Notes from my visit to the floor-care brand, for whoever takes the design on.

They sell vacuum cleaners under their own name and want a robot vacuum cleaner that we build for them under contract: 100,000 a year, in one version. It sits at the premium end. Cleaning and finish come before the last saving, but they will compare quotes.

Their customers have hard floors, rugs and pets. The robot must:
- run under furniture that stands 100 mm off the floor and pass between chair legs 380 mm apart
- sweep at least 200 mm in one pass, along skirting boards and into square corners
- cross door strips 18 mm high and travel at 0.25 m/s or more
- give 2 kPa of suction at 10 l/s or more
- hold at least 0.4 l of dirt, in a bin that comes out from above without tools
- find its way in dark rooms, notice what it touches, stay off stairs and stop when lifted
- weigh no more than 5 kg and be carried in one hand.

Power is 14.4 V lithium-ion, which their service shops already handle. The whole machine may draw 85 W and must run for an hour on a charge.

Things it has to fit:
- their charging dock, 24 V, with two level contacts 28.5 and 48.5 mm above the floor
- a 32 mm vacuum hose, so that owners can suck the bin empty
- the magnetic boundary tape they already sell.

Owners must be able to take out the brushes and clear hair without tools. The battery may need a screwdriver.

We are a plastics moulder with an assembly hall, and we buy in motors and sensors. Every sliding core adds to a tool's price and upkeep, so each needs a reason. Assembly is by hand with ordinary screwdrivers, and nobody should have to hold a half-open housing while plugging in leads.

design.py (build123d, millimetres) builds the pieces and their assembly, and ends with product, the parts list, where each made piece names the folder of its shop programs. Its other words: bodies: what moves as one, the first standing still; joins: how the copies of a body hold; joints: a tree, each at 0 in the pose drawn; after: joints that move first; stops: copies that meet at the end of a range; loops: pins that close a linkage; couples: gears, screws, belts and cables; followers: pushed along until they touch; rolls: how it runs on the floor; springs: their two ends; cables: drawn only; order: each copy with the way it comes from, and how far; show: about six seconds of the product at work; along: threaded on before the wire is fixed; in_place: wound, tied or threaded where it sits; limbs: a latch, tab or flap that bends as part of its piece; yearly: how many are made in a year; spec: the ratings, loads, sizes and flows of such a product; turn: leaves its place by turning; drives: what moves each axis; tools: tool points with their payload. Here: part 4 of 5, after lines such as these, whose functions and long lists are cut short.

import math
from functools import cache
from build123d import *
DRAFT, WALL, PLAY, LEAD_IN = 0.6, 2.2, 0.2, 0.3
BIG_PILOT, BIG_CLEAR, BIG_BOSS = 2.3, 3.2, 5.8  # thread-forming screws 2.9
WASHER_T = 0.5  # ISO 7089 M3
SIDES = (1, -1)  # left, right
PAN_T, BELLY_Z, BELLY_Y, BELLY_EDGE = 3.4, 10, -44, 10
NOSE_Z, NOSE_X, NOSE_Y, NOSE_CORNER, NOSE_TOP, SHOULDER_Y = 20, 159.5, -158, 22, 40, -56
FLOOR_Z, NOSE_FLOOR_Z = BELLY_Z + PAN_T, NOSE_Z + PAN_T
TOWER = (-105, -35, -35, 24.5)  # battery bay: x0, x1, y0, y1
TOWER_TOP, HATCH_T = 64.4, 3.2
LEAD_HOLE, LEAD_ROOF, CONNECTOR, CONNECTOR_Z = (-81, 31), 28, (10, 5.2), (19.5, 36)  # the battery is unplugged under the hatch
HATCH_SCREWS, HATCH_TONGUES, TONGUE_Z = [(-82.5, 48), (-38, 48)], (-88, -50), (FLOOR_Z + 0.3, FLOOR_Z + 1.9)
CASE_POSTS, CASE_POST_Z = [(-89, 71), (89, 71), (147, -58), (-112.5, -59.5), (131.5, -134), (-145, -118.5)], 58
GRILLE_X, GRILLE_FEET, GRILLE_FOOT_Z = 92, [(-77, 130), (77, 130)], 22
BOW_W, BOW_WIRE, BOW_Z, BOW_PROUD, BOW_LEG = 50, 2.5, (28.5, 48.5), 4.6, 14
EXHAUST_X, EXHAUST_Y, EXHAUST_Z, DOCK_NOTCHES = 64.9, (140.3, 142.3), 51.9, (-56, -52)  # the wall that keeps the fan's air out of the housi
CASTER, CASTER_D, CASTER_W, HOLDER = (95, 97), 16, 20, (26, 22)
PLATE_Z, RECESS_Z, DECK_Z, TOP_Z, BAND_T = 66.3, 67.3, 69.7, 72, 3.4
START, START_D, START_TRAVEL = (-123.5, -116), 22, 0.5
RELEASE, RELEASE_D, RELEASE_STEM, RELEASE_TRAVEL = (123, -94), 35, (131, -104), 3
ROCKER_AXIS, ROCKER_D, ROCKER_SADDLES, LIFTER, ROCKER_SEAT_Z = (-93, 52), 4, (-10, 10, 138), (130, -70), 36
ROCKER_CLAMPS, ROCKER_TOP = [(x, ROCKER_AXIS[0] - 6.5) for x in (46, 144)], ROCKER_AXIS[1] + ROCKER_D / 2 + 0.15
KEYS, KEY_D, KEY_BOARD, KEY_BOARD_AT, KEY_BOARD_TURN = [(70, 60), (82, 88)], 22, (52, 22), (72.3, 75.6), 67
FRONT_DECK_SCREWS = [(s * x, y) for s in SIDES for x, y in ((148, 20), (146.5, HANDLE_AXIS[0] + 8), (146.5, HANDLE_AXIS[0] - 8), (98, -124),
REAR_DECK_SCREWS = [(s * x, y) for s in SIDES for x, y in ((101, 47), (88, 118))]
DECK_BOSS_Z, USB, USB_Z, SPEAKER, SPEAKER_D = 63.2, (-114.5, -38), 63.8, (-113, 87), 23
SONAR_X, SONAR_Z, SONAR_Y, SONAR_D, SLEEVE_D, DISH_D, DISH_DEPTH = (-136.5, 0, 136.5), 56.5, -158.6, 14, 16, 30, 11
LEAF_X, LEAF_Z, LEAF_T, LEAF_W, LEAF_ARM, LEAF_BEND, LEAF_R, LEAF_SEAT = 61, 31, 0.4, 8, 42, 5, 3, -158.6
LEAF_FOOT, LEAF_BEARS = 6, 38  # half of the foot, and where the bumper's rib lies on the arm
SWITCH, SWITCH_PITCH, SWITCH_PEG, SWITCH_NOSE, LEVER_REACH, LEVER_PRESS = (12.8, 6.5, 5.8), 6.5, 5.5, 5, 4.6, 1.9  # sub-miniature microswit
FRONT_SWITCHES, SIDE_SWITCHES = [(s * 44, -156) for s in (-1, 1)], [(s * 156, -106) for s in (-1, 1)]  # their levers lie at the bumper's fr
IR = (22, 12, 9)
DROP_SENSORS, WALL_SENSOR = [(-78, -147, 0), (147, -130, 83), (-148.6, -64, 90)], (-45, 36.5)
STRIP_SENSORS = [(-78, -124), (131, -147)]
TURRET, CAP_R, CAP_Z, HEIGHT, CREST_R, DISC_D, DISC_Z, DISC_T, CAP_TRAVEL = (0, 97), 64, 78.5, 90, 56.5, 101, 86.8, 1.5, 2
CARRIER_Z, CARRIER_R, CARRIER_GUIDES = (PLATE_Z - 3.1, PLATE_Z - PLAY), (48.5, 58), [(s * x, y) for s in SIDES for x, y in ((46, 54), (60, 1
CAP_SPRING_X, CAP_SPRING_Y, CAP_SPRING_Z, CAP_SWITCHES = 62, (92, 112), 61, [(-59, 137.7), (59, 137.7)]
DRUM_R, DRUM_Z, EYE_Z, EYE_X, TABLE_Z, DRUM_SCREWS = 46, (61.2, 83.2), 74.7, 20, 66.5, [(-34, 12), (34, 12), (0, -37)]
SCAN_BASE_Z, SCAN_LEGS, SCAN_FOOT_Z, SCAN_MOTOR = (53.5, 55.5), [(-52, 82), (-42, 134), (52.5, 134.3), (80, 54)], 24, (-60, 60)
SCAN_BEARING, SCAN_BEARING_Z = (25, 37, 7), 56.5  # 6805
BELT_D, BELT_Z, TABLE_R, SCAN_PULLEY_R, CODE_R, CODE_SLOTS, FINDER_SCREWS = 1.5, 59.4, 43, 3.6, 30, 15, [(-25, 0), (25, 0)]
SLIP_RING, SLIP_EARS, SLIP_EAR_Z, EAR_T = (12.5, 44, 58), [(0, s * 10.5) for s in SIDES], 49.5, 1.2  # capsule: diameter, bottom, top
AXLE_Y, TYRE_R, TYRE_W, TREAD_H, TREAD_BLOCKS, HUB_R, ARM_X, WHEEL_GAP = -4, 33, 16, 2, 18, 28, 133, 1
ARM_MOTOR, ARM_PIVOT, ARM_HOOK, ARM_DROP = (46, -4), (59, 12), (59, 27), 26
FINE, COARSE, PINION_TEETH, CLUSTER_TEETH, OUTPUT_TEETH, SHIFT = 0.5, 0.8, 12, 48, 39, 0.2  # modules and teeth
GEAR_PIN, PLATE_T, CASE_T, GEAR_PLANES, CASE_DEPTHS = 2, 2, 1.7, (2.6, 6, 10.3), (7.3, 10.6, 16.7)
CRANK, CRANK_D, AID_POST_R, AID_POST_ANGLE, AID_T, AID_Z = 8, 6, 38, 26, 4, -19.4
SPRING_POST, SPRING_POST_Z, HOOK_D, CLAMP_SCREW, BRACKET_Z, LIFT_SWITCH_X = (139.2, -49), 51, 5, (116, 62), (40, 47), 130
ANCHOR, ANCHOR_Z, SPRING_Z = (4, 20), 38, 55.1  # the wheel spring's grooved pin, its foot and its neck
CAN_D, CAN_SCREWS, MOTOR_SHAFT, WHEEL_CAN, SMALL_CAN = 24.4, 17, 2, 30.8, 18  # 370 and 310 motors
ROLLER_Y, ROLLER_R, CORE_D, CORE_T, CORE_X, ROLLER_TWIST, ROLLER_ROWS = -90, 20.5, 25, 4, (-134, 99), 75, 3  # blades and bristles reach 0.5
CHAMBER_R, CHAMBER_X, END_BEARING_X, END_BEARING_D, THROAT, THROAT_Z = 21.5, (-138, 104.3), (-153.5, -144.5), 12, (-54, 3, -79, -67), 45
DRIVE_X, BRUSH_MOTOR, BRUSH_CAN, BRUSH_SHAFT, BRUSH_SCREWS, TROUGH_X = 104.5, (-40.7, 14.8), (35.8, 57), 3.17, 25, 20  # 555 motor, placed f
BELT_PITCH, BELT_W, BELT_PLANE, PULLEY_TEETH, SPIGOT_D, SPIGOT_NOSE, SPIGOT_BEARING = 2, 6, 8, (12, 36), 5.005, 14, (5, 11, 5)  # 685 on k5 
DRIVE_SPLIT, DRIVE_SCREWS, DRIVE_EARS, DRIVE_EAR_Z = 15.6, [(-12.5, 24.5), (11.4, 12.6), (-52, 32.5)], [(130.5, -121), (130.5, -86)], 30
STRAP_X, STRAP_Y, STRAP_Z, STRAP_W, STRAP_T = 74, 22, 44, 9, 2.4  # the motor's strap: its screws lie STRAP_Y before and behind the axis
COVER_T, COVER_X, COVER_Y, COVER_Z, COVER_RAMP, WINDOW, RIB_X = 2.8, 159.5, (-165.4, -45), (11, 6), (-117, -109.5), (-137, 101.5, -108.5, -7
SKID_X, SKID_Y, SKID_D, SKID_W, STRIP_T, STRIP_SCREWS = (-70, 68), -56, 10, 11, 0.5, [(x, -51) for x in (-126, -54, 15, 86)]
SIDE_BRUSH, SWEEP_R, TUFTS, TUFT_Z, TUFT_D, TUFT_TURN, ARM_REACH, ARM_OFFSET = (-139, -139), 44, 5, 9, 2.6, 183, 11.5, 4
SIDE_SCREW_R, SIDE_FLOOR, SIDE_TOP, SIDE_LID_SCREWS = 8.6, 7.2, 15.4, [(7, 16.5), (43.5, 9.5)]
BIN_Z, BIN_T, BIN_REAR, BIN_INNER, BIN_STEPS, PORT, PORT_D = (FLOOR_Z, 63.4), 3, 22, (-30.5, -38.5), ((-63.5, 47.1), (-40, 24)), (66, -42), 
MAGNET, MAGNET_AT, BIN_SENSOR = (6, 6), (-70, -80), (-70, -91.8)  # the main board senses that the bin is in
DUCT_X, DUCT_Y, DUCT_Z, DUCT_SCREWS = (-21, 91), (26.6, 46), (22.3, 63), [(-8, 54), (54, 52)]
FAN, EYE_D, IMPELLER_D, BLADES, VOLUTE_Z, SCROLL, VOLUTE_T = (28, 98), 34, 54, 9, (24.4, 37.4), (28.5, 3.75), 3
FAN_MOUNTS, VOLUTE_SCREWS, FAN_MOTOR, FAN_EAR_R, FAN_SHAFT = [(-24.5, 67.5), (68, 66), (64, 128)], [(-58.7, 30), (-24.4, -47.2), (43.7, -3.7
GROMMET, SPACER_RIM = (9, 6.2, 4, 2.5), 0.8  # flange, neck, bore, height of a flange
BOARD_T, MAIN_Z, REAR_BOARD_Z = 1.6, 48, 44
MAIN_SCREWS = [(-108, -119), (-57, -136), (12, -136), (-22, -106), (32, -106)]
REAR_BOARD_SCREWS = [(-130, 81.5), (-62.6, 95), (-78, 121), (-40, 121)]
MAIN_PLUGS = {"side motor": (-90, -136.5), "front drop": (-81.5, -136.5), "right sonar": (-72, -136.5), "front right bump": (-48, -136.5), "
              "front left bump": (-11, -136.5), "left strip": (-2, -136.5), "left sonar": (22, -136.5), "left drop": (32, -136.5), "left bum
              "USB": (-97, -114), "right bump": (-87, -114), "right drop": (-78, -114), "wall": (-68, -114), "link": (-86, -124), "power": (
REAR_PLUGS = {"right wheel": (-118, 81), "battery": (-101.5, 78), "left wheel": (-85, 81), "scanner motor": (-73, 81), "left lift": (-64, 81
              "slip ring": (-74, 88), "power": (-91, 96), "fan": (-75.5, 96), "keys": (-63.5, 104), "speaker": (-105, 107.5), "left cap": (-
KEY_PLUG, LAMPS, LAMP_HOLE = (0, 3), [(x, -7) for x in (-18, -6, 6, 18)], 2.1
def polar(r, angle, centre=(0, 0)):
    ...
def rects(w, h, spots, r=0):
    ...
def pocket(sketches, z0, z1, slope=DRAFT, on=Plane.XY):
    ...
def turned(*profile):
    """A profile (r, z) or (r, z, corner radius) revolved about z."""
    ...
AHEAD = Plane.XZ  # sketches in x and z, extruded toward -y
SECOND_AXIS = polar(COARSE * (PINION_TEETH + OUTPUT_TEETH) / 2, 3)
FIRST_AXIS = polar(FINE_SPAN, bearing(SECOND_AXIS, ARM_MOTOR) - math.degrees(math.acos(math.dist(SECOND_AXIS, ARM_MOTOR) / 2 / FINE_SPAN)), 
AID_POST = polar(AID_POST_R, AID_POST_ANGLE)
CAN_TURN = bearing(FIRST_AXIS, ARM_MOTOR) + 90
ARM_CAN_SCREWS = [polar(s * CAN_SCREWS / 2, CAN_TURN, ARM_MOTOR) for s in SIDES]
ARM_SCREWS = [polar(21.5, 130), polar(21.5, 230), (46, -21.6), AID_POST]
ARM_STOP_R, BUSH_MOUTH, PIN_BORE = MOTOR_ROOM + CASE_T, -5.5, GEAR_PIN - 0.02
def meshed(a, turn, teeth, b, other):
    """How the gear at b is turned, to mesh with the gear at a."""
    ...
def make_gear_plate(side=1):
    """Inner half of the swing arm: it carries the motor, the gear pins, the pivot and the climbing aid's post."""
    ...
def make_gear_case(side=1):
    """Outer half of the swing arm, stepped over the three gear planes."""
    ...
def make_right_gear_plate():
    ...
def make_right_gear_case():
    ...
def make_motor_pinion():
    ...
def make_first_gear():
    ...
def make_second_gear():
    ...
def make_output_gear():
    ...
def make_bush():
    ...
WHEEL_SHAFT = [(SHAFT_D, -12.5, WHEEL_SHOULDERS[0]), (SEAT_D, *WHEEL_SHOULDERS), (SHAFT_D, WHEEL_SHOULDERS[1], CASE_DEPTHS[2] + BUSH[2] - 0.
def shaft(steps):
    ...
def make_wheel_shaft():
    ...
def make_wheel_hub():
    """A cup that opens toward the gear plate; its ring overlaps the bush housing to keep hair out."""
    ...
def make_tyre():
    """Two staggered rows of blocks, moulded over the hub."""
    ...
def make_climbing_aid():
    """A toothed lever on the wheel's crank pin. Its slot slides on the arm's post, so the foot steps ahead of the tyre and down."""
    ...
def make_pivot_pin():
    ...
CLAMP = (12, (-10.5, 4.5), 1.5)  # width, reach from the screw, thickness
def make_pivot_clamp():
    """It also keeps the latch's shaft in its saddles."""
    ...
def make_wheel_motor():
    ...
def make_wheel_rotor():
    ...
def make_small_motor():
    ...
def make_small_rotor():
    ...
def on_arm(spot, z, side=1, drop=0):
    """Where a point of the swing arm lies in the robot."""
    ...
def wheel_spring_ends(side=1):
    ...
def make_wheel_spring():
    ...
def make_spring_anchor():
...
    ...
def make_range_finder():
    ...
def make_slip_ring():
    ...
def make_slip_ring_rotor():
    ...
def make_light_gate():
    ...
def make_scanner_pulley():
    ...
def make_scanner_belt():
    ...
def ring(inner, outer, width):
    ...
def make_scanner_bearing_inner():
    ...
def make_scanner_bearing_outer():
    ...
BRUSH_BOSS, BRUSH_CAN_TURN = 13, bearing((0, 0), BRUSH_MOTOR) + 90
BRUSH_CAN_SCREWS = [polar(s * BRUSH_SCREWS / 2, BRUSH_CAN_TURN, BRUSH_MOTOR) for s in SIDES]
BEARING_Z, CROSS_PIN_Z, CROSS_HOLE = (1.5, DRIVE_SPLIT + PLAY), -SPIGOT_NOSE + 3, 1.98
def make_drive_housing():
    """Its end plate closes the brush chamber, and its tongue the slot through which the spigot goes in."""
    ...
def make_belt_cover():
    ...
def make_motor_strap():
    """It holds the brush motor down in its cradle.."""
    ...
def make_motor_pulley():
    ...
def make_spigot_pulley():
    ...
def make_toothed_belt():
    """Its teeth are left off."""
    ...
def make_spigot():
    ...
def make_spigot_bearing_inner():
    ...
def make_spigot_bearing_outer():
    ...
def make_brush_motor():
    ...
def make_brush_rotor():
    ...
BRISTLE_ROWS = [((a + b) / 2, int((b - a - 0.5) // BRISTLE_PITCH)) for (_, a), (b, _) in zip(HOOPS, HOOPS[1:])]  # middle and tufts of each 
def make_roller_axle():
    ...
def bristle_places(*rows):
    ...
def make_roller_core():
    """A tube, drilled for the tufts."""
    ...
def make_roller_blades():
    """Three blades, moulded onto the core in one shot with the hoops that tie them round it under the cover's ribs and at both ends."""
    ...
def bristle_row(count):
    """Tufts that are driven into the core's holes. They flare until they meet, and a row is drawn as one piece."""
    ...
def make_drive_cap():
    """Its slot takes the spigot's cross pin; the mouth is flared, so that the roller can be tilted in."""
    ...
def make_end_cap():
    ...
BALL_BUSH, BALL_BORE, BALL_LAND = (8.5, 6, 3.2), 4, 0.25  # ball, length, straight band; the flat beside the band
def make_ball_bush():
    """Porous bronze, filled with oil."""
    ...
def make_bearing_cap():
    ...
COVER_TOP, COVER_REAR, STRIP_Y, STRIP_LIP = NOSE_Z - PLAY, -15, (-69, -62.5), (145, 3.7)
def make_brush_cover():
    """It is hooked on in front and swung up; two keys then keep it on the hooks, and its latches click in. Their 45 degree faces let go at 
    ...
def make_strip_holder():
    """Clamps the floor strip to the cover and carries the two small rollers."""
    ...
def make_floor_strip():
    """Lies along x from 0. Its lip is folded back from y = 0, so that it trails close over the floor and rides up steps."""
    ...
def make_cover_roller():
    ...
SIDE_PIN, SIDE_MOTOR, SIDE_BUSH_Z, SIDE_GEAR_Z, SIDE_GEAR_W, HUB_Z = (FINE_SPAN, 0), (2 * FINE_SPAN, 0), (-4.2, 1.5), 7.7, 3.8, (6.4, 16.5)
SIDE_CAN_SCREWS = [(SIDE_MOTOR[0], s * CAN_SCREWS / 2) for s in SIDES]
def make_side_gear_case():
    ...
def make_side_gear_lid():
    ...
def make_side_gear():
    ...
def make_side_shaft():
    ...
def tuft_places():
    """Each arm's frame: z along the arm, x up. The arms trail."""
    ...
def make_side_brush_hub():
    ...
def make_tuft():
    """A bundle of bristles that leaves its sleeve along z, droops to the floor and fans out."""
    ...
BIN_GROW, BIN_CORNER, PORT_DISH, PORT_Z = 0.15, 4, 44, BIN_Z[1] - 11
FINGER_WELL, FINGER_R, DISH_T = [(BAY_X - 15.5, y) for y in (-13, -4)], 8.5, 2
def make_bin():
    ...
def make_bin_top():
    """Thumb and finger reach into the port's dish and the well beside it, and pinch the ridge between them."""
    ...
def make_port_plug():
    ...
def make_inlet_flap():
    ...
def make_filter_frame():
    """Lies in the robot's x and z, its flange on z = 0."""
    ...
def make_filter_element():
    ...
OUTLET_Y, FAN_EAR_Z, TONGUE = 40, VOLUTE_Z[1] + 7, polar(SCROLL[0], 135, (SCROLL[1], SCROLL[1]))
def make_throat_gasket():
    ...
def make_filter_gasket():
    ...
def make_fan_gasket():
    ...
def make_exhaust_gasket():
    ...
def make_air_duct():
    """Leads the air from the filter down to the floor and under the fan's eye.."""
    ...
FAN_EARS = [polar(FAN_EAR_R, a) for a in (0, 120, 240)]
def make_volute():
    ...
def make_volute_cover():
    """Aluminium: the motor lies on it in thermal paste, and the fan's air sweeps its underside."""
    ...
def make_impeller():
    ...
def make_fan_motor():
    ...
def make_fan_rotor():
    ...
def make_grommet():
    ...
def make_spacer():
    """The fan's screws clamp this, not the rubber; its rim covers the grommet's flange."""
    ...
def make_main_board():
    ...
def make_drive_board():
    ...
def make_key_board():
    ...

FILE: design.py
# Standard parts

@cache
def screw(d, length, head, high, point):
    """A pan head on z = 0 with a cross recess; the shank points to -z."""
    with BuildPart() as part:
        add(turned((0, -length), (d / 2 - point / 2, -length), (d / 2, point - length), (d / 2, 0), (head / 2, 0), (head / 2, high, 0.5 * high), (0, high)))
        pocket(rects(0.55 * head, 0.14 * head, [(0, 0)]) + rects(0.14 * head, 0.55 * head, [(0, 0)]), high, 0.4 * high, 0)
    return part.part


def big_screw(length):
    return screw(2.9, length, 5.5, 2.4, 2.3)


def small_screw(length):
    return screw(2.2, length, 4.2, 1.8, 1.8)


@cache
def dowel(d, length):
    with BuildPart() as part:
        add(shaft([(d, 0, length)]))
    return part.part


# Where the pieces stand

HOME = Location()
OVER = Rot(180, 0, 0)
AT_TURRET, AT_FAN = Pos(*TURRET), Pos(*FAN)
ON_ROLLER = Plane((0, ROLLER_Y, NOSE_Z), x_dir=(0, 1, 0), z_dir=(1, 0, 0)).location
ON_DRIVE = ON_ROLLER * Pos(0, 0, DRIVE_X)
ON_SIDE = Pos(*SIDE_BRUSH, NOSE_FLOOR_Z)
ON_HUB = Location(SIDE_BRUSH, TUFT_TURN)
ON_FILTER = AHEAD.offset(-BIN_REAR).location
ON_KEYS = Location((*KEY_BOARD_AT, DECK_Z), KEY_BOARD_TURN) * OVER

SONARS = [Plane((x, SONAR_Y, SONAR_Z), x_dir=(1, 0, 1), z_dir=(0, 1, 0)).location for x in SONAR_X]
LEAVES = [Plane((s * LEAF_X, LEAF_SEAT, LEAF_Z), x_dir=(s, 0, 0), z_dir=(0, -1, 0)).location for s in SIDES]
SKIDS = [(x, SKID_Y) for x in SKID_X]
BATTERY_AT = ((TOWER[0] + TOWER[1]) / 2, (TOWER[2] + TOWER[3] - GUARD_T) / 2)

# How the gears are turned, so that their teeth mesh
SECOND_TURN = meshed((0, 0), AID_POST_ANGLE, OUTPUT_TEETH, SECOND_AXIS, PINION_TEETH)
FIRST_TURN = meshed(SECOND_AXIS, SECOND_TURN, CLUSTER_TEETH, FIRST_AXIS, PINION_TEETH)
PINION_TURN = meshed(FIRST_AXIS, FIRST_TURN, CLUSTER_TEETH, ARM_MOTOR, PINION_TEETH)
SIDE_FIRST_TURN = meshed((0, 0), TUFT_TURN, CLUSTER_TEETH, SIDE_PIN, PINION_TEETH)
SIDE_PINION_TURN = meshed(SIDE_PIN, SIDE_FIRST_TURN, CLUSTER_TEETH, SIDE_MOTOR, PINION_TEETH)
CRANK_PIN = polar(CRANK, AID_POST_ANGLE)


def at(spot, z=0, turn=0):
    return Location((*spot, z), (0, 0, turn))


def on_arms(spots=((0, 0),), z=0, turn=0, then=HOME, sides=SIDES):
    """Places in the left wheel unit, then their images in the right one."""
    return [Plane((s * ARM_X, AXLE_Y, TYRE_R), x_dir=(0, 1, 0), z_dir=(s, 0, 0)).location * at((x, s * y), z, s * turn) * then for s in sides for x, y in spots]


def from_above(spots, z, on=HOME):
    return [on * at(spot, z) for spot in spots]


def from_below(spots, z, on=HOME):
    return [place * OVER for place in from_above(spots, z, on)]


def across(spots, z, length=0):
    """Rollers and pins along x, centred on the spots."""
    return [Plane((x - length / 2, y, z), x_dir=(0, 1, 0), z_dir=(1, 0, 0)).location for x, y in spots]


def switches(spots, z, outward=1, turn=0):
    """Each lever's tip points away from the robot's middle, or toward it; turned by 90 degrees, the levers look sideways and trail."""
    return [at(spot, z, turn) if spot[0] * outward > 0 else at(spot, z + SWITCH[2], -turn) * Rot(0, 180, 0) for spot in spots]


def stretched(a, b):
    return Plane(a, z_dir=Vector(b) - Vector(a)).location


def cap_spring_ends(side):
    y = (sum(CAP_SPRING_Y) - CAP_SPRING[2]) / 2
    return Vector(side * CAP_SPRING_X, y, CAP_SPRING_Z), Vector(side * CAP_SPRING_X, y + CAP_SPRING[2], CAP_SPRING_Z)


SWITCHES = switches(FRONT_SWITCHES, NOSE_FLOOR_Z) + switches(SIDE_SWITCHES, NOSE_FLOOR_Z, turn=90) + switches(LIFT_SWITCHES, NOSE_FLOOR_Z + 0.6, -1) + switches(CAP_SWITCHES, PLATE_Z - SWITCH[2])
IR_SENSORS = [at((x, y), NOSE_FLOOR_Z, turn) for x, y, turn in DROP_SENSORS] + [WALL_SENSOR_SEAT.location]
WASHER_Z, CRANK_END = CARRIER_Z[0] - PLAY - WASHER_T, AID_Z - 1 - PLAY - WASHER_T
SCREWS = {
    "Case screw": {"case": from_below(CASE_POSTS, CASE_POST_Z - 2), "hatch": from_below(HATCH_SCREWS, BELLY_Z + 2.5), "grille": from_above(GRILLE_FEET, GRILLE_FOOT_Z + WALL),
                   "drive": from_above(DRIVE_EARS, DRIVE_EAR_Z + WALL), "duct": from_above(DUCT_SCREWS, DUCT_Z[0]), "scanner": from_above(SCAN_LEGS, SCAN_FOOT_Z + 2), "left clamp": from_above(CLAMP_SCREWS[:1], BRACKET_Z[1] + CLAMP[2]),
                   "right clamp": from_above(CLAMP_SCREWS[1:], BRACKET_Z[1] + CLAMP[2]), "main board": from_above(MAIN_SCREWS, MAIN_Z + BOARD_T), "drive board": from_above(REAR_BOARD_SCREWS, REAR_BOARD_Z + BOARD_T),
                   "strap": from_above(STRAP_SCREWS, STRAP_Z + STRAP_T), "rocker": from_above(ROCKER_CLAMPS, ROCKER_TOP + CLAMP[2])},
    "Fan screw": {"fan": from_above(FAN_MOUNTS, VOLUTE_Z[0] + 2 + GROMMET[3] + SPACER_RIM)},
    "Long screw": {"left case": on_arms(ARM_SCREWS, PLATE_T + 2, sides=[1]), "right case": on_arms(ARM_SCREWS, PLATE_T + 2, sides=[-1]), "belt cover": from_above(DRIVE_SCREWS, DRIVE_SPLIT + WALL, ON_DRIVE),
                   "side lid": from_above(SIDE_LID_SCREWS, SIDE_TOP + 2, ON_SIDE), "side case": from_below(SIDE_SCREWS, -PAN_T, ON_SIDE), "volute": from_above(VOLUTE_SCREWS, VOLUTE_Z[1] + 2, AT_FAN),
                   "cap": from_below(POSTS, CARRIER_Z[0], AT_TURRET), "strip": from_below(STRIP_SCREWS, COVER_Z[1] - WALL)},
    "Short screw": {"left crank": on_arms([CRANK_PIN], CRANK_END, 0, OVER, [1]), "right crank": on_arms([CRANK_PIN], CRANK_END, 0, OVER, [-1]),
                    "fan motor": from_above(FAN_EARS, FAN_EAR_Z + 1.5, AT_FAN), "leaf": [leaf * Pos(0, 0, LEAF_T) for leaf in LEAVES],
                    "finder": from_above(FINDER_SCREWS, TABLE_Z + 6.6, AT_TURRET), "drum": from_above(DRUM_SCREWS, DRUM_Z[1], AT_TURRET),
                    "front deck": from_below(FRONT_DECK_SCREWS, DECK_BOSS_Z - 2), "rear deck": from_below(REAR_DECK_SCREWS, DECK_BOSS_Z - 2), "guide": from_below(CARRIER_GUIDES, WASHER_Z),
                    "slip ring": from_below(SLIP_EARS, SLIP_EAR_Z - EAR_T, AT_TURRET), "gate": from_above([GATE_SCREW], SCAN_BASE_Z[1] + EAR_T, AT_TURRET)},
    "Brush motor screw": {"brush motor": from_above(BRUSH_CAN_SCREWS, 2, ON_DRIVE)},
    "Motor screw": {"left motor": on_arms(ARM_CAN_SCREWS, PLATE_T, sides=[1]), "right motor": on_arms(ARM_CAN_SCREWS, PLATE_T, sides=[-1]),
                    "side motor": from_below(SIDE_CAN_SCREWS, SIDE_TOP, ON_SIDE), "scanner motor": from_above(SCAN_CAN_SCREWS, SCAN_BASE_Z[1], AT_TURRET)},
}


def screw_places(kind):
    return [place for places in SCREWS[kind].values() for place in places]


def screws(*uses):
    """The names of the screws that serve these uses."""
    return [f"{kind}-{k}" for kind, places in SCREWS.items() for k, use in enumerate((use for use in places for _ in places[use]), 1) if use in uses]


def named(piece, *numbers):
    return [f"{piece}-{k}" for k in numbers]


def first(*pieces):
    return [f"{piece}-1" for piece in pieces]

# Cables. Each ends in a keyed JST plug at its board. Its supply and return are drawn; its signal wires run beside them and are left off
# The leads of sonars, USB socket, keys, cap switches and speaker lie in loops, long enough to be plugged in while the top stands 100 mm higher.
# Battery 14.4 V (16.8 V full) with its thermistor: "battery" brings it to the drive board's 10 A fuse and main switch (Si7617DN). The start key, by "link", or the dock closes
# that switch, and the motion controller holds it; off, nothing draws from the pack. "power" takes up to 4 A on to the main board, on doubled pins behind a 5 A fuse.
# A shunt and a divider behind the switch show the motion controller what the pack gives: at 85 W it slows the roller motor, by "link", and then the fan.
# Charging: the dock gives 24 V to the two bows; "dock" takes it through a blocking diode, so the bows are dead off the dock, to a BQ24650: 2 A, 16.8 V, 0 to 45 C, with no controller.
# Main board: 3.3 V, 2 A (TPS54202) for the mapping processor with its radio (ESP32-S3), sensor controller, gyro and bin sensor. 5 V, 2 A (TPS54202, off at rest) for the sonar modules
# and, by "link" and "slip ring", the range finder; from it 3.3 V, 0.3 A (AMS1117) for the infrared and strip sensors.
# Drive board: 3.3 V, 2 A (TPS54202) for the motion controller, encoders, light gate and key board.
# Wheel motors: a DRV8871 each, limited to 1 A, with their encoders on "left wheel" and "right wheel". Fan: its own driver, 3.5 A on doubled pins behind a 5 A fuse, set by PWM on "fan".
# Roller motor: IRLZ44N with a shunt, limited to 2.5 A, behind a 3 A fuse, and its speed sensor on "roller". Side motor (with a shunt) and scanner motor: an AO3400A and a 0.2 A resettable fuse each.
# Speaker: an AO3400A and 220 ohms. Bump, lift and cap switches, sensors and keys go to the controllers' inputs by the cables of their names. The start key or a lift switch stops all drives.

X, Y, Z = [1, 0, 0], [0, 1, 0], [0, 0, 1]
UP, DOWN, LEFT, RIGHT, FRONT, REAR = Z, [0, 0, -1], X, [-1, 0, 0], [0, -1, 0], Y


def point(v):
    return [round(c, 3) for c in v]


def terminal(place, spot, way):
    """Where a lead leaves a part, and which way."""
    return (place * Pos(*spot)).position, (place * Pos(*way)).position - place.position


def upright(spot, z, way=UP):
    return terminal(HOME, (*spot, z), way)


def apart(middle, *span):
    """Two terminals, with the step from the red wire's to the black one's."""
    return *middle, Vector(span)


POWER_PINS = {"power": (-1.25, 1.25), "roller": (-5, -2.5), "fan": (-2.5, 0), "left wheel": (-5, -3), "right wheel": (-5, -3), "side motor": (-1, 1), "scanner motor": (-1, 1)}


def socket(plug, spot, z, pin=0):
    red, black = POWER_PINS.get(plug, (pin, pin))
    middle = upright((spot[0] + (red + black) / 2, spot[1]), z + BOARD_T)
    return apart(middle, black - red, 0, 0) if plug in POWER_PINS else middle


def on_main_board(plug):
    return socket(plug, MAIN_PLUGS[plug], MAIN_Z)


def on_drive_board(plug, pin=0):
    return socket(plug, REAR_PLUGS[plug], REAR_BOARD_Z, pin)


def cable(start, d, bends, end, body="chassis", home="chassis", wires=2):
    """Wires side by side from one terminal to another; at each bend they run midway between the two legs, unless it names their way."""
    points = [start[0], *[Vector(bend[:3]) for bend in bends], end[0]]
    legs = [(b - a).normalized() for a, b in zip(points, points[1:])]
    ways = [start[1], *[Vector(*bend[3:]) if bend[3:] else (a + b).normalized() for bend, a, b in zip(bends, legs, legs[1:])], -end[1]]
    beside = [start[2] if start[2:] else Vector(X)]
    for way in ways:
        beside.append((beside[-1] - way * beside[-1].dot(way)).normalized())
    spans = [across * (d + 0.1) for across in beside[1:]]
    spans = [*(start[2:] or spans[:1]), *spans[1:-1], *(end[2:] or spans[-1:])]
    return [{"d": d, "finish": colour, "through": [[on, point(p + span * (k - (wires - 1) / 2)), point(way)] for on, p, way, span in zip([home] * len(legs) + [body], points, ways, spans)]}
            for k, colour in enumerate(("red rubber", "black rubber")[:wires])]


VH_PITCH, VH_PINS_Z = 3.96, 4.4  # JST VH, side entry
BATTERY_PLUG = apart(upright(REAR_PLUGS["battery"], REAR_BOARD_Z + BOARD_T + VH_PINS_Z, FRONT), -2 * VH_PITCH, 0, 0)
SONAR_BACKS = [apart(upright((x + s * (SONAR_BOARD / 2 - 2), SONAR_Y + SONAR_LENGTH + BOARD_T + 0.5), SONAR_Z, [s, 0, 0]), 0, 0, 1.25) for x, s in zip(SONAR_X, (1, 1, -1))]
DOCK_GAPS = [(x, sum(EXHAUST_Y) / 2, EXHAUST_Z - 1, REAR) for x in DOCK_NOTCHES]
IR_BACKS = [terminal(place, (0, 0, IR[2]), UP) for place in IR_SENSORS]
SWITCH_BACKS = [terminal(place, (0, SWITCH[1] - SWITCH_NOSE, SWITCH[2] / 2), REAR) for place in SWITCHES]
ENCODERS = [(on_arm(ARM_MOTOR, -WHEEL_CAN - 2.2, side) + (0, 0, CAN_D / 2 - 2), Vector(UP)) for side in SIDES]
BOW_ENDS = [upright(((BOW_WIRE - BOW_W) / 2, bow_y(z) - BOW_LEG), z, FRONT) for z in BOW_Z]
MAIN_LEADS = {  # by plug: diameter, bends, far end
    "power": (1.7, [(-75, -120, 63), (-89, -104, 55), (-153, -47, 57), (-154, 0, 58), (-129, 86, 57), (-102, 89, 58)], on_drive_board("power")),
    "link": (1.3, [(-89, -122, 59), (-122, -91, 51), (-152, -47, 54), (-155, 15, 43), (-146, 58, 55)], on_drive_board("link")),
    "roller": (1.5, [(28, -119, 61), (42, -120, 62)], apart(upright((DRIVE_X - BRUSH_CAN[1] - 2, BRUSH_AXIS[0]), BRUSH_AXIS[1] + BRUSH_CAN[0] / 2 - 3.1), 0, 12, 0)),
    "side motor": (1, [(-91, -138, 58)], terminal(ON_SIDE * at(SIDE_MOTOR, SIDE_TOP + 2 + SMALL_CAN), (CAN_D / 2 - 2, 0, 0.5), LEFT)),
    "right sonar": (1, [(-60, -148, 65), (-46, -151, 53), (-114, -153, 54)], SONAR_BACKS[0], "bumper"),
    "middle sonar": (1, [(-14, -137, 63), (8, -135, 57), (32, -122, 64), (15, -148, 55)], SONAR_BACKS[1], "bumper"),
    "left sonar": (1, [(20, -134, 62), (6, -137, 63), (24, -149, 57), (125, -149, 55)], SONAR_BACKS[2], "bumper"),
    "front drop": (0.8, [(-77, -142, 62)], IR_BACKS[0]),
    "left drop": (0.8, [(113, -126, 54), (131, -127, 52)], IR_BACKS[1]),
    "right drop": (0.8, [(-144, -84, 45)], IR_BACKS[2]),
    "wall": (0.8, [(-147, -74, 43)], IR_BACKS[3]),
    "front right bump": (0.7, [(-44, -143, 62)], SWITCH_BACKS[0]),
    "front left bump": (0.7, [(-2, -141, 65)], SWITCH_BACKS[1]),
    "right bump": (0.7, [(-138, -96, 59)], SWITCH_BACKS[2]),
    "left bump": (0.7, [(94, -102, 51), (123, -109, 46)], SWITCH_BACKS[3]),
    "right strip": (0.8, [(-45, -139, 63), (-67, -146, 52)], upright(STRIP_SENSORS[0], NOSE_FLOOR_Z + BOARD_T + 1.5)),
    "left strip": (0.8, [(42, -145, 65)], upright(STRIP_SENSORS[1], NOSE_FLOOR_Z + BOARD_T + 1.5)),
    "USB": (1, [(-98, -111, 60), (-126, -96, 58), (-153, -75, 62)], upright(USB, USB_Z - 4, DOWN)),
}
REAR_LEADS = {
    "left wheel": (1.4, [(-85, 79, 58), (-62, 75, 49), (-18, 69, 47), (80, 63, 49)], ENCODERS[0], "left arm"),
    "right wheel": (1.4, [(-105, 43, 55)], ENCODERS[1], "right arm"),
    "fan": (1.5, [(-74, 100, 60), (-53, 120, 52), (-19, 121, 50)], apart(terminal(AT_FAN * Rot(0, 0, 150), (FAN_MOTOR[0] / 2, 0, 47), X), 0, 0, 6)),
    "scanner motor": (1, [(-79, 75, 62), (-93, 44, 36)], apart(upright(SCAN_MOTOR, SCAN_BASE_Z[0] - SMALL_CAN - 1, DOWN), 0, 12, 0)),
    "slip ring": (1, [(-71, 89, 55), (-52, 99, 51), (-20, 97, 49)], terminal(AT_TURRET, (-SLIP_RING[0] / 2, 0, SLIP_RING[1] + 2), RIGHT)),
    "gate": (0.8, [(-63, 90, 54), (-54, 96, 51)], terminal(AT_TURRET, (*GATE_AT, SCAN_BASE_Z[1]), DOWN)),
    "left lift": (0.7, [(-66, 87, 58), (-64, 99, 53), (-27, 82, 47), (92, 64, 44), (121, 68, 50)], upright((LIFT_SWITCH_X, 69), NOSE_FLOOR_Z + 0.6 + SWITCH[2])),
    "right lift": (0.7, [(-126, 85, 56)], upright((-LIFT_SWITCH_X, 69), NOSE_FLOOR_Z + 0.6 + SWITCH[2])),
    "keys": (1.3, [(1, 155, 56), (33, 147, 60)], terminal(ON_KEYS, (*KEY_PLUG, BOARD_T), UP)),
    "left cap": (0.7, [(-64, 115, 55), (-68, 142, 59), (33, 149, 58)], SWITCH_BACKS[7]),
    "right cap": (0.7, [(-72, 115, 62), (-106, 110, 56)], SWITCH_BACKS[6]),
    "speaker": (0.7, [(-92, 56, 63), (-95, 45, 60)], upright(SPEAKER, PLATE_Z - 3.8, DOWN)),
}
CABLES = [
    *[wire for plug, lead in MAIN_LEADS.items() for wire in cable(on_main_board(plug), *lead)],
    *[wire for plug, lead in REAR_LEADS.items() for wire in cable(on_drive_board(plug), *lead)],
    *cable(BATTERY_PLUG, 2.1, [], apart(upright(LEAD_HOLE, CONNECTOR_Z[1]), -6, 0, 0)),
    *cable(upright((LEAD_HOLE[0], TOWER[3] - 2), BELLY_Z + HATCH_T + CELL / 2 - 2, DOWN), 2, [(LEAD_HOLE[0], LEAD_HOLE[1] - 4.2, 15.3)], upright(LEAD_HOLE, CONNECTOR_Z[0], DOWN)),
    *cable(on_drive_board("dock", -1.25), 1.4, [(-66, 128, 58), DOCK_GAPS[0]], BOW_ENDS[0], wires=1),
    *cable(on_drive_board("dock", 1.25), 1.4, [(-63, 128, 59), DOCK_GAPS[1]], BOW_ENDS[1], wires=1),
    *cable(upright(TURRET, TABLE_Z), 1, [], terminal(AT_TURRET, (0, -7, TABLE_Z + 7), REAR), "scanner", "scanner"),
]


if __name__ == "__main__":
    assembly = Compound(children=[
        HOME * make_chassis(),  # Chassis-1
        HOME * make_rear_grille(),  # Rear grille-1
        *[Pos(0, bow_y(z), z) * make_charging_bow() for z in BOW_Z],  # Charging bow
        HOME * make_hatch(),  # Hatch-1
        at(BATTERY_AT, BELLY_Z + HATCH_T) * make_battery(),  # Battery-1
        at(BATTERY_AT, TOWER_TOP - BATTERY_PAD[2]) * make_battery_pad(),  # Battery pad-1
        at(LEAD_HOLE) * make_battery_connector(),  # Battery connector-1
        *[place * make_roller_holder() for place in from_above(CASTERS, 0)],  # Roller holder
        *[place * make_rear_roller() for place in across(CASTERS, CASTER_D / 2)],  # Rear roller
        *[place * dowel(3, HOLDER[0]) for place in across(CASTERS, CASTER_D / 2, HOLDER[0])],  # Roller pin
        *[place * make_ir_sensor() for place in IR_SENSORS],  # Infrared sensor
        *[place * make_strip_sensor() for place in from_above(STRIP_SENSORS, NOSE_FLOOR_Z)],  # Strip sensor
        *[place * make_switch() for place in SWITCHES],  # Switch
        *[place * make_switch_lever() for place in SWITCHES],  # Switch lever

        on_arms()[0] * make_gear_plate(),  # Left gear plate-1
        on_arms()[0] * make_gear_case(),  # Left gear case-1
        on_arms()[1] * make_right_gear_plate(),  # Right gear plate-1
        on_arms()[1] * make_right_gear_case(),  # Right gear case-1
        *[place * make_wheel_motor() for place in on_arms([ARM_MOTOR], 0, CAN_TURN)],  # Wheel motor
        *[place * make_wheel_rotor() for place in on_arms([ARM_MOTOR])],  # Wheel rotor
        *[place * make_motor_pinion() for place in on_arms([ARM_MOTOR], GEAR_PLANES[0], PINION_TURN) + [ON_SIDE * at(SIDE_MOTOR, SIDE_TOP - PLAY, SIDE_PINION_TURN) * OVER]],  # Motor pinion
        *[place * make_first_gear() for place in on_arms([FIRST_AXIS], GEAR_PLANES[0], FIRST_TURN) + [ON_SIDE * at(SIDE_PIN, SIDE_TOP - LEAD_IN, SIDE_FIRST_TURN) * OVER]],  # First gear
        *[place * make_second_gear() for place in on_arms([SECOND_AXIS], GEAR_PLANES[1], SECOND_TURN)],  # Second gear
        *[place * make_output_gear() for place in on_arms(z=GEAR_PLANES[2], turn=AID_POST_ANGLE)],  # Output gear
        *[place * dowel(GEAR_PIN, 12) for place in on_arms([FIRST_AXIS])],  # Short pin
        *[place * dowel(GEAR_PIN, 18) for place in on_arms([SECOND_AXIS]) + across(SKIDS, SKID_D / 2, 18)],  # Long pin
        *[place * make_bush() for place in on_arms(z=BUSH_MOUTH) + on_arms(z=CASE_DEPTHS[2]) + [ON_SIDE * Pos(0, 0, z) for z in SIDE_BUSH_Z]],  # Bush
        *[place * make_wheel_shaft() for place in on_arms(turn=AID_POST_ANGLE)],  # Wheel shaft
        *[place * make_wheel_hub() for place in on_arms(turn=AID_POST_ANGLE)],  # Wheel hub
        *[place * make_tyre() for place in on_arms(turn=AID_POST_ANGLE)],  # Tyre
        *[place * screw(3, 8, 5.6, 2.4, 0.4) for place in on_arms(z=WHEEL_SHAFT[0][1] - 2, then=OVER)],  # Wheel screw
        on_arms([CRANK_PIN], AID_Z, AID_POST_ANGLE)[0] * make_climbing_aid(),  # Climbing aid-1
        on_arms([CRANK_PIN], AID_Z, AID_POST_ANGLE, OVER)[1] * make_climbing_aid(),  # Climbing aid-2
        *[place * ring(BIG_CLEAR, 7, WASHER_T) for place in on_arms([CRANK_PIN], CRANK_END) + from_above(CARRIER_GUIDES, WASHER_Z)],  # Washer
        *[place * make_pivot_pin() for place in on_arms([ARM_PIVOT])],  # Pivot pin
        *[place * make_pivot_clamp() for place in from_above(CLAMP_SCREWS, BRACKET_Z[1]) + [at(spot, ROCKER_TOP, 180) for spot in ROCKER_CLAMPS]],  # Pivot clamp
        *[place * make_spring_anchor() for place in from_above(SPRING_POSTS, ANCHOR_Z)],  # Spring anchor
        *[stretched(*wheel_spring_ends(s)) * make_wheel_spring() for s in SIDES],  # Wheel spring

        ON_DRIVE * make_drive_housing(),  # Drive housing-1
        ON_DRIVE * make_belt_cover(),  # Belt cover-1
        ON_DRIVE * at(BRUSH_MOTOR, 0, BRUSH_CAN_TURN) * make_brush_motor(),  # Brush motor-1
        ON_DRIVE * at(BRUSH_MOTOR) * make_brush_rotor(),  # Brush rotor-1
        HOME * make_motor_strap(),  # Motor strap-1
        ON_DRIVE * at(BRUSH_MOTOR, BELT_PLANE - 1 - PLAY) * make_motor_pulley(),  # Motor pulley-1
        ON_DRIVE * Pos(0, 0, BELT_PLANE + BELT_W + 1 + PLAY) * OVER * make_spigot_pulley(),  # Spigot pulley-1
        ON_DRIVE * Pos(0, 0, BELT_PLANE) * make_toothed_belt(),  # Toothed belt-1
        ON_DRIVE * make_spigot(),  # Spigot-1
        ON_DRIVE * Pos(0, 5, CROSS_PIN_Z) * Rot(90, 0, 0) * dowel(2, 10),  # Cross pin-1
        *[ON_DRIVE * Pos(0, 0, z) * make_spigot_bearing_inner() for z in BEARING_Z],  # Spigot bearing inner
        *[ON_DRIVE * Pos(0, 0, z) * make_spigot_bearing_outer() for z in BEARING_Z],  # Spigot bearing outer
        ON_ROLLER * make_roller_core(),  # Roller core-1
        ON_ROLLER * make_roller_blades(),  # Roller blades-1
        *[ON_ROLLER * place * bristle_row(BRISTLE_ROWS[1][1]) for place in bristle_places(1, 2, 3, 4)],  # Bristle row
        *[ON_ROLLER * place * bristle_row(BRISTLE_ROWS[0][1]) for place in bristle_places(0)],  # Right bristle row
        *[ON_ROLLER * place * bristle_row(BRISTLE_ROWS[5][1]) for place in bristle_places(5)],  # Left bristle row
        ON_ROLLER * Pos(0, 0, CORE_X[1]) * make_drive_cap(),  # Drive cap-1
        ON_ROLLER * Pos(0, 0, CORE_X[0]) * OVER * make_end_cap(),  # End cap-1
        ON_ROLLER * make_roller_axle(),  # Roller axle-1
        ON_ROLLER * Pos(0, 0, END_BEARING_X[1] - PLAY - BALL_BUSH[1] / 2) * make_ball_bush(),  # Ball bush-1
        ON_ROLLER * Pos(0, 0, END_BEARING_X[1]) * OVER * make_bearing_cap(),  # Bearing cap-1
        HOME * make_brush_cover(),  # Brush cover-1
        HOME * make_strip_holder(),  # Strip holder-1
        Pos(WINDOW[0] + 2, STRIP_Y[0], COVER_Z[1]) * OVER * make_floor_strip(),  # Floor strip-1
        *[place * make_cover_roller() for place in across(SKIDS, SKID_D / 2)],  # Cover roller

        ON_SIDE * make_side_gear_case(),  # Side gear case-1
        ON_SIDE * make_side_gear_lid(),  # Side gear lid-1
        ON_SIDE * at(SIDE_PIN, 3.5) * dowel(GEAR_PIN, 14),  # Side pin-1
        ON_SIDE * Rot(0, 0, TUFT_TURN) * make_side_shaft(),  # Side shaft-1
        ON_SIDE * at((0, 0), SIDE_GEAR_Z, TUFT_TURN) * make_side_gear(),  # Side gear-1
        *[place * make_small_motor() for place in (ON_SIDE * at(SIDE_MOTOR, SIDE_TOP + 2, 90) * OVER, AT_TURRET * at(SCAN_AXIS, SCAN_BASE_Z[0], SCAN_CAN_TURN))],  # Small motor
        *[place * make_small_rotor() for place in (ON_SIDE * at(SIDE_MOTOR, SIDE_TOP + 2) * OVER, AT_TURRET * at(SCAN_AXIS, SCAN_BASE_Z[0]))],  # Small rotor
        ON_HUB * make_side_brush_hub(),  # Side brush hub-1
        *[ON_HUB * arm.location * make_tuft() for arm in tuft_places()],  # Tuft

        HOME * make_bin(),  # Bin-1
        HOME * make_bin_top(),  # Bin top-1
        at(PORT, PORT_Z + DISH_T) * make_port_plug(),  # Port plug-1
        at(MAGNET_AT, BIN_STEPS[0][1]) * dowel(*MAGNET),  # Magnet-1
        HOME * make_inlet_flap(),  # Inlet flap-1
        ON_FILTER * make_filter_frame(),  # Filter frame-1
        ON_FILTER * make_filter_element(),  # Filter element-1
        Pos(0, 0, THROAT_Z) * make_throat_gasket(),  # Throat gasket-1
        AHEAD.offset(-DUCT_Y[0]).location * make_filter_gasket(),  # Filter gasket-1
        at(FAN, DUCT_Z[0]) * make_fan_gasket(),  # Fan gasket-1
        AHEAD.offset(PLAY - EXHAUST_Y[0]).location * make_exhaust_gasket(),  # Exhaust gasket-1
        HOME * make_air_duct(),  # Air duct-1
        AT_FAN * make_volute(),  # Volute-1

        AT_FAN * make_volute_cover(),  # Volute cover-1
        AT_FAN * make_impeller(),  # Impeller-1
        AT_FAN * make_fan_motor(),  # Fan motor-1
        AT_FAN * make_fan_rotor(),  # Fan rotor-1
        *[place * make_grommet() for place in from_above(FAN_MOUNTS, VOLUTE_Z[0])],  # Grommet
        *[place * make_spacer() for place in from_above(FAN_MOUNTS, VOLUTE_Z[0] - GROMMET[3])],  # Spacer

        AT_TURRET * make_scanner_base(),  # Scanner base-1
        at(TURRET, SCAN_BEARING_Z) * make_scanner_bearing_outer(),  # Scanner bearing outer-1
        at(TURRET, SCAN_BEARING_Z) * make_scanner_bearing_inner(),  # Scanner bearing inner-1
        AT_TURRET * make_turntable(),  # Turntable-1
        AT_TURRET * make_range_finder(),  # Range finder-1
        AT_TURRET * make_scanner_drum(),  # Scanner drum-1
        AT_TURRET * make_slip_ring(),  # Slip ring-1
        AT_TURRET * make_slip_ring_rotor(),  # Slip ring rotor-1
        AT_TURRET * at(GATE_AT, SCAN_BASE_Z[1]) * make_light_gate(),  # Light gate-1
        at(SCAN_MOTOR, BELT_Z) * make_scanner_pulley(),  # Scanner pulley-1
        at(TURRET, BELT_Z) * make_scanner_belt(),  # Scanner belt-1
        AT_TURRET * make_turret_cap(),  # Turret cap-1
        at(TURRET, DISC_Z) * make_turret_disc(),  # Turret disc-1
        AT_TURRET * make_cap_carrier(),  # Cap carrier-1
        *[stretched(*cap_spring_ends(s)) * make_cap_spring() for s in SIDES],  # Cap spring

        HOME * make_bumper(),  # Bumper-1
        *[place * make_sonar_sleeve() for place in SONARS],  # Sonar sleeve
        *[place * make_sonar() for place in SONARS],  # Sonar
        *[place * make_sonar_cone() for place in SONARS],  # Sonar cone
        *[place * make_bumper_spring() for place in LEAVES],  # Bumper spring
        HOME * make_top_frame(),  # Top frame-1
        HOME * make_front_deck(),  # Front deck-1
        HOME * make_rear_deck(),  # Rear deck-1
        HOME * make_lid(),  # Lid-1
        HOME * make_hinge_element(),  # Hinge element-1
        HOME * make_handle(),  # Handle-1
        HOME * make_release_button(),  # Release button-1
        HOME * make_latch_rocker(),  # Latch rocker-1
        at(RELEASE_STEM, ROCKER_SEAT_Z) * make_latch_spring(),  # Latch spring-1
        at(START) * make_start_button(),  # Start button-1
        at(START, KEY_Z) * make_start_switch(),  # Start switch-1
        at(START, KEY_Z) * make_start_plunger(),  # Start plunger-1
        at(BIN_SENSOR, KEY_Z) * make_bin_sensor(),  # Bin sensor-1
        HOME * make_light_guide(),  # Light guide-1
        at(USB) * make_usb_socket(),  # USB socket-1
        at(USB, RECESS_Z - PLAY) * make_usb_cover(),  # USB cover-1
        at(SPEAKER, PLATE_Z) * make_speaker(),  # Speaker-1
        Pos(0, 0, MAIN_Z) * make_main_board(),  # Main board-1
        Pos(0, 0, REAR_BOARD_Z) * make_drive_board(),  # Drive board-1
        ON_KEYS * make_key_board(),  # Key board-1

        *[place * big_screw(9.5) for place in screw_places("Case screw")],  # Case screw
        *[place * big_screw(16) for place in screw_places("Fan screw")],  # Fan screw
        *[place * small_screw(9.5) for place in screw_places("Long screw")],  # Long screw
        *[place * small_screw(6.5) for place in screw_places("Short screw")],  # Short screw
        *[place * screw(2.5, 5, 5, 2.1, 0.3) for place in screw_places("Motor screw")],  # Motor screw
        *[place * screw(3, 5, 5.6, 2.4, 0.4) for place in screw_places("Brush motor screw")],  # Brush motor screw
    ])


GREY, WHITE, GREEN, BLACK, PALE, MID = "#434a54 plastic", "#f6f6f7 plastic", "#00964b plastic", "black plastic", "#dfe0dc plastic", "#7d838a plastic"
POM, GLASS_FILLED, STEEL, STRIP = "acetal (POM)", "PA6-GF30", "stainless steel 303", "stainless spring steel 301"
MADE = [  # material, finish, pieces
    ("PC-ABS", GREY, ["Chassis", "Rear grille", "Hatch", "Roller holder", "Top frame", "Turret cap", "Brush cover", "Strip holder", "Bumper"]),
    ("PC-ABS", WHITE, ["Front deck", "Rear deck", "Lid", "Hinge element", "Release button", "Turret disc"]),
    ("PC-ABS", BLACK, ["Cap carrier", "Turntable", "Scanner drum", "Air duct"]),
    ("ABS", BLACK, ["Roller core"]),
    (GLASS_FILLED, MID, ["Wheel hub"]),
    ("ABS", GREEN, ["Filter frame", "Drive cap", "End cap"]),
    ("PC", GREEN, ["Start button"]),
    ("PC", "clear", ["Bin", "Bin top", "Light guide"]),
    ("PP", MID, ["Side brush hub"]),
    ("aluminium A380", "#f6f6f7 paint", ["Handle"]),
    ("zinc", "zinc", ["Left gear plate", "Right gear plate"]),
    ("aluminium A380", "aluminium", ["Volute cover"]),
    (GLASS_FILLED, BLACK, ["Left gear case", "Right gear case", "Volute", "Scanner base", "Drive housing", "Belt cover", "Motor strap", "Side gear case", "Side gear lid", "Impeller", "Latch rocker"]),
    (POM, PALE, ["Motor pinion", "First gear", "Second gear", "Output gear", "Side gear", "Motor pulley", "Spigot pulley", "Climbing aid"]),
    (POM, GREEN, ["Bearing cap"]),
    (POM, MID, ["Rear roller", "Cover roller"]),
    ("TPE", "grey rubber", ["Tyre", "Port plug", "USB cover"]),
    ("TPE", "#dfe0dc rubber", ["Roller blades"]),
    ("rubber EPDM", "#00964b rubber", ["Inlet flap"]),
    ("rubber EPDM", "black rubber", ["Sonar sleeve", "Grommet"]),
    ("foam", "black rubber", ["Throat gasket", "Filter gasket", "Fan gasket", "Exhaust gasket", "Battery pad"]),
    (STEEL, "stainless steel", ["Wheel shaft", "Side shaft", "Spigot", "Roller axle"]),
    ("cold-heading steel C10C", "zinc steel", ["Pivot pin"]),
    ("galvanised steel DX51D", "zinc steel", ["Pivot clamp"]),
    ("stainless steel 304", "stainless steel", ["Floor strip", "Wheel spring", "Latch spring", "Cap spring"]),
    (STRIP, "stainless steel", ["Bumper spring"]),
    ("brass C260", "nickel", ["Charging bow"]),
    ("brass C360", "brass", ["Scanner pulley"]),
    ("sintered bronze", "bronze", ["Bush", "Ball bush"]),
    ("FR4", "green plastic", ["Main board", "Drive board", "Key board"]),
]
# The metric screws carry a thread-locking patch, which their standard's name doesn't say
STANDARD = {"Case screw": "TAPPING 2.9x9.5", "Fan screw": "TAPPING 2.9x16", "Long screw": "TAPPING 2.2x9.5", "Short screw": "TAPPING 2.2x6.5",
            "Motor screw": "ISO7045 M2.5x5", "Brush motor screw": "ISO7045 M3x5", "Wheel screw": "ISO7045 M3x8", "Washer": "ISO7089 M3", "Short pin": "ISO2338 2x12", "Side pin": "ISO2338 2x14", "Long pin": "ISO2338 2x18",
            "Cross pin": "ISO2338 2x10", "Magnet": "MAGNET 6x6", "Spigot bearing inner": "BEARING 685", "Spigot bearing outer": "BEARING 685", "Scanner bearing inner": "BEARING 6805", "Scanner bearing outer": "BEARING 6805"}
UNITS = {  # what is bought: its pieces with material, finish and grams
    "DC motor 370 14.4 V 8 W 5000 rpm with knurled shaft and magnetic encoder": [("Wheel motor", "steel", "zinc steel", 62), ("Wheel rotor", "steel", "steel", 0.9)],
    "DC motor 555 14.4 V 30 W 5400 rpm with knurled shaft and speed sensor": [("Brush motor", "steel", "zinc steel", 220), ("Brush rotor", "steel", "steel", 4.4)],
    "DC motor 310 12 V 1.5 W 4800 rpm with knurled shaft": [("Small motor", "steel", "zinc steel", 30), ("Small rotor", "steel", "steel", 0.6)],
    "brushless fan motor 14.4 V 50 W 23000 rpm with knurled shaft and driver": [("Fan motor", "steel", "zinc steel", 100), ("Fan rotor", "steel", "steel", 1.1)],
    "capsule slip ring 12.5 mm, 6 ways 2 A": [("Slip ring", "ABS", BLACK, 7), ("Slip ring rotor", "ABS", BLACK, 3)],
    "lever microswitch 30 V 0.1 A": [("Switch", "PA6", BLACK, 0.6), ("Switch lever", STRIP, "stainless steel", 0.1)],
    "tactile switch 12 x 12, 24 V 50 mA, long plunger": [("Start switch", "PA6", BLACK, 1), ("Start plunger", "PA6", BLACK, 0.6)],
    "lithium-ion battery pack 14.4 V 98 Wh 10 A with protection and thermistor": [("Battery", "steel", "#2b5fa8 plastic", 450)],
    "laser triangulation range finder 5 V 1 W, class 1": [("Range finder", "ABS", BLACK, 38)],
    "slotted light gate 3.3 V": [("Light gate", "PC", BLACK, 0.5)],
    "infrared distance sensor 3.3 V": [("Infrared sensor", "PC", BLACK, 4)],
    "Hall switch AH1806, 3.3 V": [("Bin sensor", "PA6", BLACK, 0.02)],
    "Hall sensor module 3.3 V": [("Strip sensor", "FR4", "green plastic", 0.6)],
    "ultrasonic ranging module 40 kHz 5 V with driver, amplifier and logic output": [("Sonar", "ABS", BLACK, 3), ("Sonar cone", "brass", "#c9b98a paint", 0.5)],
    "loudspeaker 8 ohm 0.5 W": [("Speaker", "steel", BLACK, 4)],
    "micro-USB B panel socket 5 V": [("USB socket", "PA6", BLACK, 2)],
    "toothed belt 136-2GT, 6 wide": [("Toothed belt", "rubber", "black rubber", 1.5)],
    "round belt 91 x 1.5": [("Scanner belt", "rubber", "black rubber", 0.7)],
    "connector pair, 3 ways 15 A": [("Battery connector", "PA6", "#e0b020 plastic", 2)],
    "knurled pin 3 x 26": [("Roller pin", "steel", "steel", 1.4)],
    "grooved pin with neck DIN 1469 C 4 x 20": [("Spring anchor", "steel", "zinc steel", 1.9)],
    "flanged spacer sleeve 4 x 7, bore 3.1, flange 9": [("Spacer", "brass", "brass", 0.7)],
    **{f"nylon brush filament 0.2 in {count} anchored tufts": [(name, "PA6", BLACK, round(0.05 * count, 2))] for name, count in (("Right bristle row", BRISTLE_ROWS[0][1]), ("Bristle row", BRISTLE_ROWS[1][1]), ("Left bristle row", BRISTLE_ROWS[5][1]))},
    "nylon bristle tuft in a barbed ferrule": [("Tuft", "PA6", GREEN, 0.3)],
    "pleated nonwoven filter medium": [("Filter element", "felt", "white fabric", 8)],
}
pieces = {name: {"folder": name.lower().replace(" ", "_"), "material": material, "finish": finish} for material, finish, names in MADE for name in names}
pieces |= {name: {"bought": size} for name, size in STANDARD.items()}
pieces |= {name: {"bought": unit, "material": material, "finish": finish, "grams": grams} for unit, parts in UNITS.items() for name, material, finish, grams in parts}
for name, span, d, pitch in (("Wheel motor", CAN_SCREWS, 2.5, 0.45), ("Small motor", CAN_SCREWS, 2.5, 0.45), ("Brush motor", BRUSH_SCREWS, 3, 0.5)):
    pieces[name]["threads"] = [{"male": False, "d": d, "pitch": pitch, "from": [s * span / 2, 0, 0], "to": [s * span / 2, 0, -4]} for s in SIDES]
pieces["Bumper spring"]["flexible"] = True

HANDS = (("left", 1, 1), ("right", -1, 2))  # name, side, number of the copies
BUMP_SWITCHES, LIFT_NUMBERS, CAP_NUMBERS = (1, 2, 3, 4), (5, 6), (7, 8)
PRESSED_BY = dict(zip(BUMP_SWITCHES + LIFT_NUMBERS + CAP_NUMBERS, 4 * ["Bumper-1"] + named("Wheel motor", 1, 2) + 2 * ["Cap carrier-1"]))
THREE, FIVE = (1, 2, 3), (1, 2, 3, 4, 5)
BRISTLES = {f"{name}-{k}": ON_ROLLER * place for name, rows in (("Right bristle row", [0]), ("Bristle row", [1, 2, 3, 4]), ("Left bristle row", [5])) for k, place in enumerate(bristle_places(*rows), 1)}
ON_FLOOR = {"left arm": 0, "right arm": 0}  # the weight keeps the swing arms up
SWING_Y, SWING_BACK, BUMPER_SWING = 100, 2.5, 0.5  # pushed aside, the bumper rides back on its windows' flanks and swings about a point so far to the rear
LATCH_TURN = 17  # at the end of the button's stroke; the hook is clear after 11
HANDLE_FREED = 10


def put(copies, way=UP, travel=70):
    return {"put": [copies] if isinstance(copies, str) else copies, "from": way, "travel": travel}


def group(name, *steps):
    return {"group": name, "steps": list(steps)}


def hinge(name, on, where, axis, **more):
    return {"name": name, "type": "hinge", "on": on, "moves": name, "at": point(where), "axis": axis, **more}


def slide(name, where, axis, travel, **more):
    return {"name": name, "type": "slide", "on": "chassis", "moves": name, "at": point(where), "axis": axis, "range": [0, travel], **more}


def geared(follows, drive, ratio, *between):
    return {"follows": follows, "drive": drive, "ratio": ratio, "between": list(between)}


def joined(how, piece, *others):
    return [[other, piece, how] for other in others]


def wheel_unit(hand, side, n):
    """What one side adds to the product."""
    plate, case, out, into = f"{hand.title()} gear plate-1", f"{hand.title()} gear case-1", [side, 0, 0], [-side, 0, 0]
    motor, rotor, pinion, one, two, output, axle, hub, tyre, aid, washer, pivot, spring, short, long, bolt = (f"{piece}-{n}" for piece in (
        "Wheel motor", "Wheel rotor", "Motor pinion", "First gear", "Second gear", "Output gear", "Wheel shaft", "Wheel hub", "Tyre", "Climbing aid", "Washer", "Pivot pin", "Wheel spring", "Short pin", "Long pin", "Wheel screw"))
    arm, wheel, bushes, (post, hook) = f"{hand} arm", f"{hand} wheel", named("Bush", n, n + 2), wheel_spring_ends(side)
    return {
        "bodies": {arm: [plate, case, motor, short, long, *bushes, *screws(f"{hand} case", f"{hand} motor")], wheel: [axle, output, hub, tyre, bolt, washer, *screws(f"{hand} crank")],
                   f"{hand} second gear": [two], f"{hand} first gear": [one], f"{hand} rotor": [rotor, pinion], f"{hand} aid": [aid]},
        "joins": joined("press", plate, short, long, bushes[0]) + [[bushes[1], case, "press"], [pinion, rotor, "press"], [output, axle, "press"], [tyre, hub, "overmould"]],
        "joints": [hinge(arm, "chassis", on_arm(ARM_PIVOT, 0, side), X, range=[0, ARM_DROP], lifted=True), hinge(wheel, arm, on_arm((0, 0), 0, side), X), hinge(f"{hand} aid", wheel, on_arm(CRANK_PIN, AID_Z, side), X)]
                  + [hinge(f"{hand} {name}", arm, on_arm(spot, 0, side), X) for name, spot in (("second gear", SECOND_AXIS), ("first gear", FIRST_AXIS), ("rotor", ARM_MOTOR))],
        "stops": [{"joint": arm, "at": 0, "between": [case, "Top frame-1"]}, {"joint": arm, "at": ARM_DROP, "between": [case, "Chassis-1"]}],
        "loops": [{"between": [f"{hand} aid", arm], "type": "slot", "at": point(on_arm(AID_POST, AID_Z, side)), "axis": X, "along": point((0, *polar(1, AID_POST_ANGLE)))}],
        "couples": [geared(f"{hand} second gear", wheel, -OUTPUT_TEETH / PINION_TEETH, two, output), geared(f"{hand} first gear", f"{hand} second gear", -CLUSTER_TEETH / PINION_TEETH, one, two),
                    geared(f"{hand} rotor", f"{hand} first gear", -CLUSTER_TEETH / PINION_TEETH, pinion, one)],
        "springs": [{"copy": spring, "from": ["chassis", point(post)], "to": [arm, point(hook)]}],
        "drives": [{"joint": wheel, "by": [motor, rotor], "rated": 0.45, "peak": 0.95, "speed": 570}],
        "order": [group(f"{hand} axle", put(axle), put(output, out)),
                  group(f"{hand} case", put(case), put(bushes[1], into)), group(f"{hand} tyre", put(hub), put(tyre, into)),
                  group(f"{hand} unit", put(plate), put(bushes[0], into), put([short, long], out), put([motor, rotor], into), put(screws(f"{hand} motor"), out), put(pinion, out), put(one, out), put(two, out), put(f"@{hand} axle", out),
                        put(f"@{hand} case", out), put(screws(f"{hand} case"), out), put(f"@{hand} tyre", into), put(bolt, into), put(aid, into), put(washer, into), put(screws(f"{hand} crank"), into), put(pivot, out)),
                  put(f"@{hand} unit") | {"turn": {"at": point(on_arm(ARM_PIVOT, 0, side)), "axis": RIGHT, "angle": 12}}, put(f"Pivot clamp-{n}"), put(screws(f"{hand} clamp")), put(spring)],
    }


LEFT_UNIT, RIGHT_UNIT = (wheel_unit(*hand) for hand in HANDS)
WHEELS = {key: LEFT_UNIT[key] | RIGHT_UNIT[key] if key == "bodies" else LEFT_UNIT[key] + RIGHT_UNIT[key] for key in LEFT_UNIT}
LEAF_TIP = Pos(LEAF_FOOT + LEAF_ARM * math.cos(math.radians(LEAF_BEND)), 0, LEAF_ARM * math.sin(math.radians(LEAF_BEND)))

product = {
    "name": "Robot vacuum cleaner Kobold",
    "yearly": 100000,
    "pieces": pieces,
    "bodies": {
        "chassis": ["Chassis-1"],
        **WHEELS["bodies"],
        "roller": first("Spigot", "Cross pin", "Spigot pulley", "Roller core", "Roller blades", "Drive cap", "End cap", "Roller axle") + named("Spigot bearing inner", 1, 2) + list(BRISTLES),
        "roller rotor": first("Brush rotor", "Motor pulley"),
        "side brush": first("Side shaft", "Side gear", "Side brush hub") + named("Tuft", *FIVE),
        "side gear": ["First gear-3"],
        "side rotor": ["Small rotor-1", "Motor pinion-3"],
        "scanner": first("Turntable", "Range finder", "Scanner drum", "Slip ring rotor", "Scanner bearing inner") + screws("finder", "drum"),
        "scanner rotor": ["Small rotor-2", "Scanner pulley-1"],
        "fan": first("Fan rotor", "Impeller"),
        **{f"{piece.lower()} {n}": [f"{piece}-{n}"] for piece in ("Rear roller", "Cover roller") for n in (1, 2)},
        "bumper": ["Bumper-1"] + named("Sonar sleeve", *THREE) + named("Sonar", *THREE) + named("Sonar cone", *THREE),
        **{f"lever {n}": [f"Switch lever-{n}"] for n in PRESSED_BY},
        "cap": first("Turret cap", "Turret disc", "Cap carrier") + screws("cap"),
        "lid": first("Lid", "Hinge element"),
        "handle": ["Handle-1"],
        "release": ["Release button-1"],
        "latch": ["Latch rocker-1"],
        "start": ["Start plunger-1"],
        "start button": ["Start button-1"],
        "bin": first("Bin", "Bin top", "Port plug", "Magnet", "Inlet flap", "Filter frame", "Filter element"),
    },
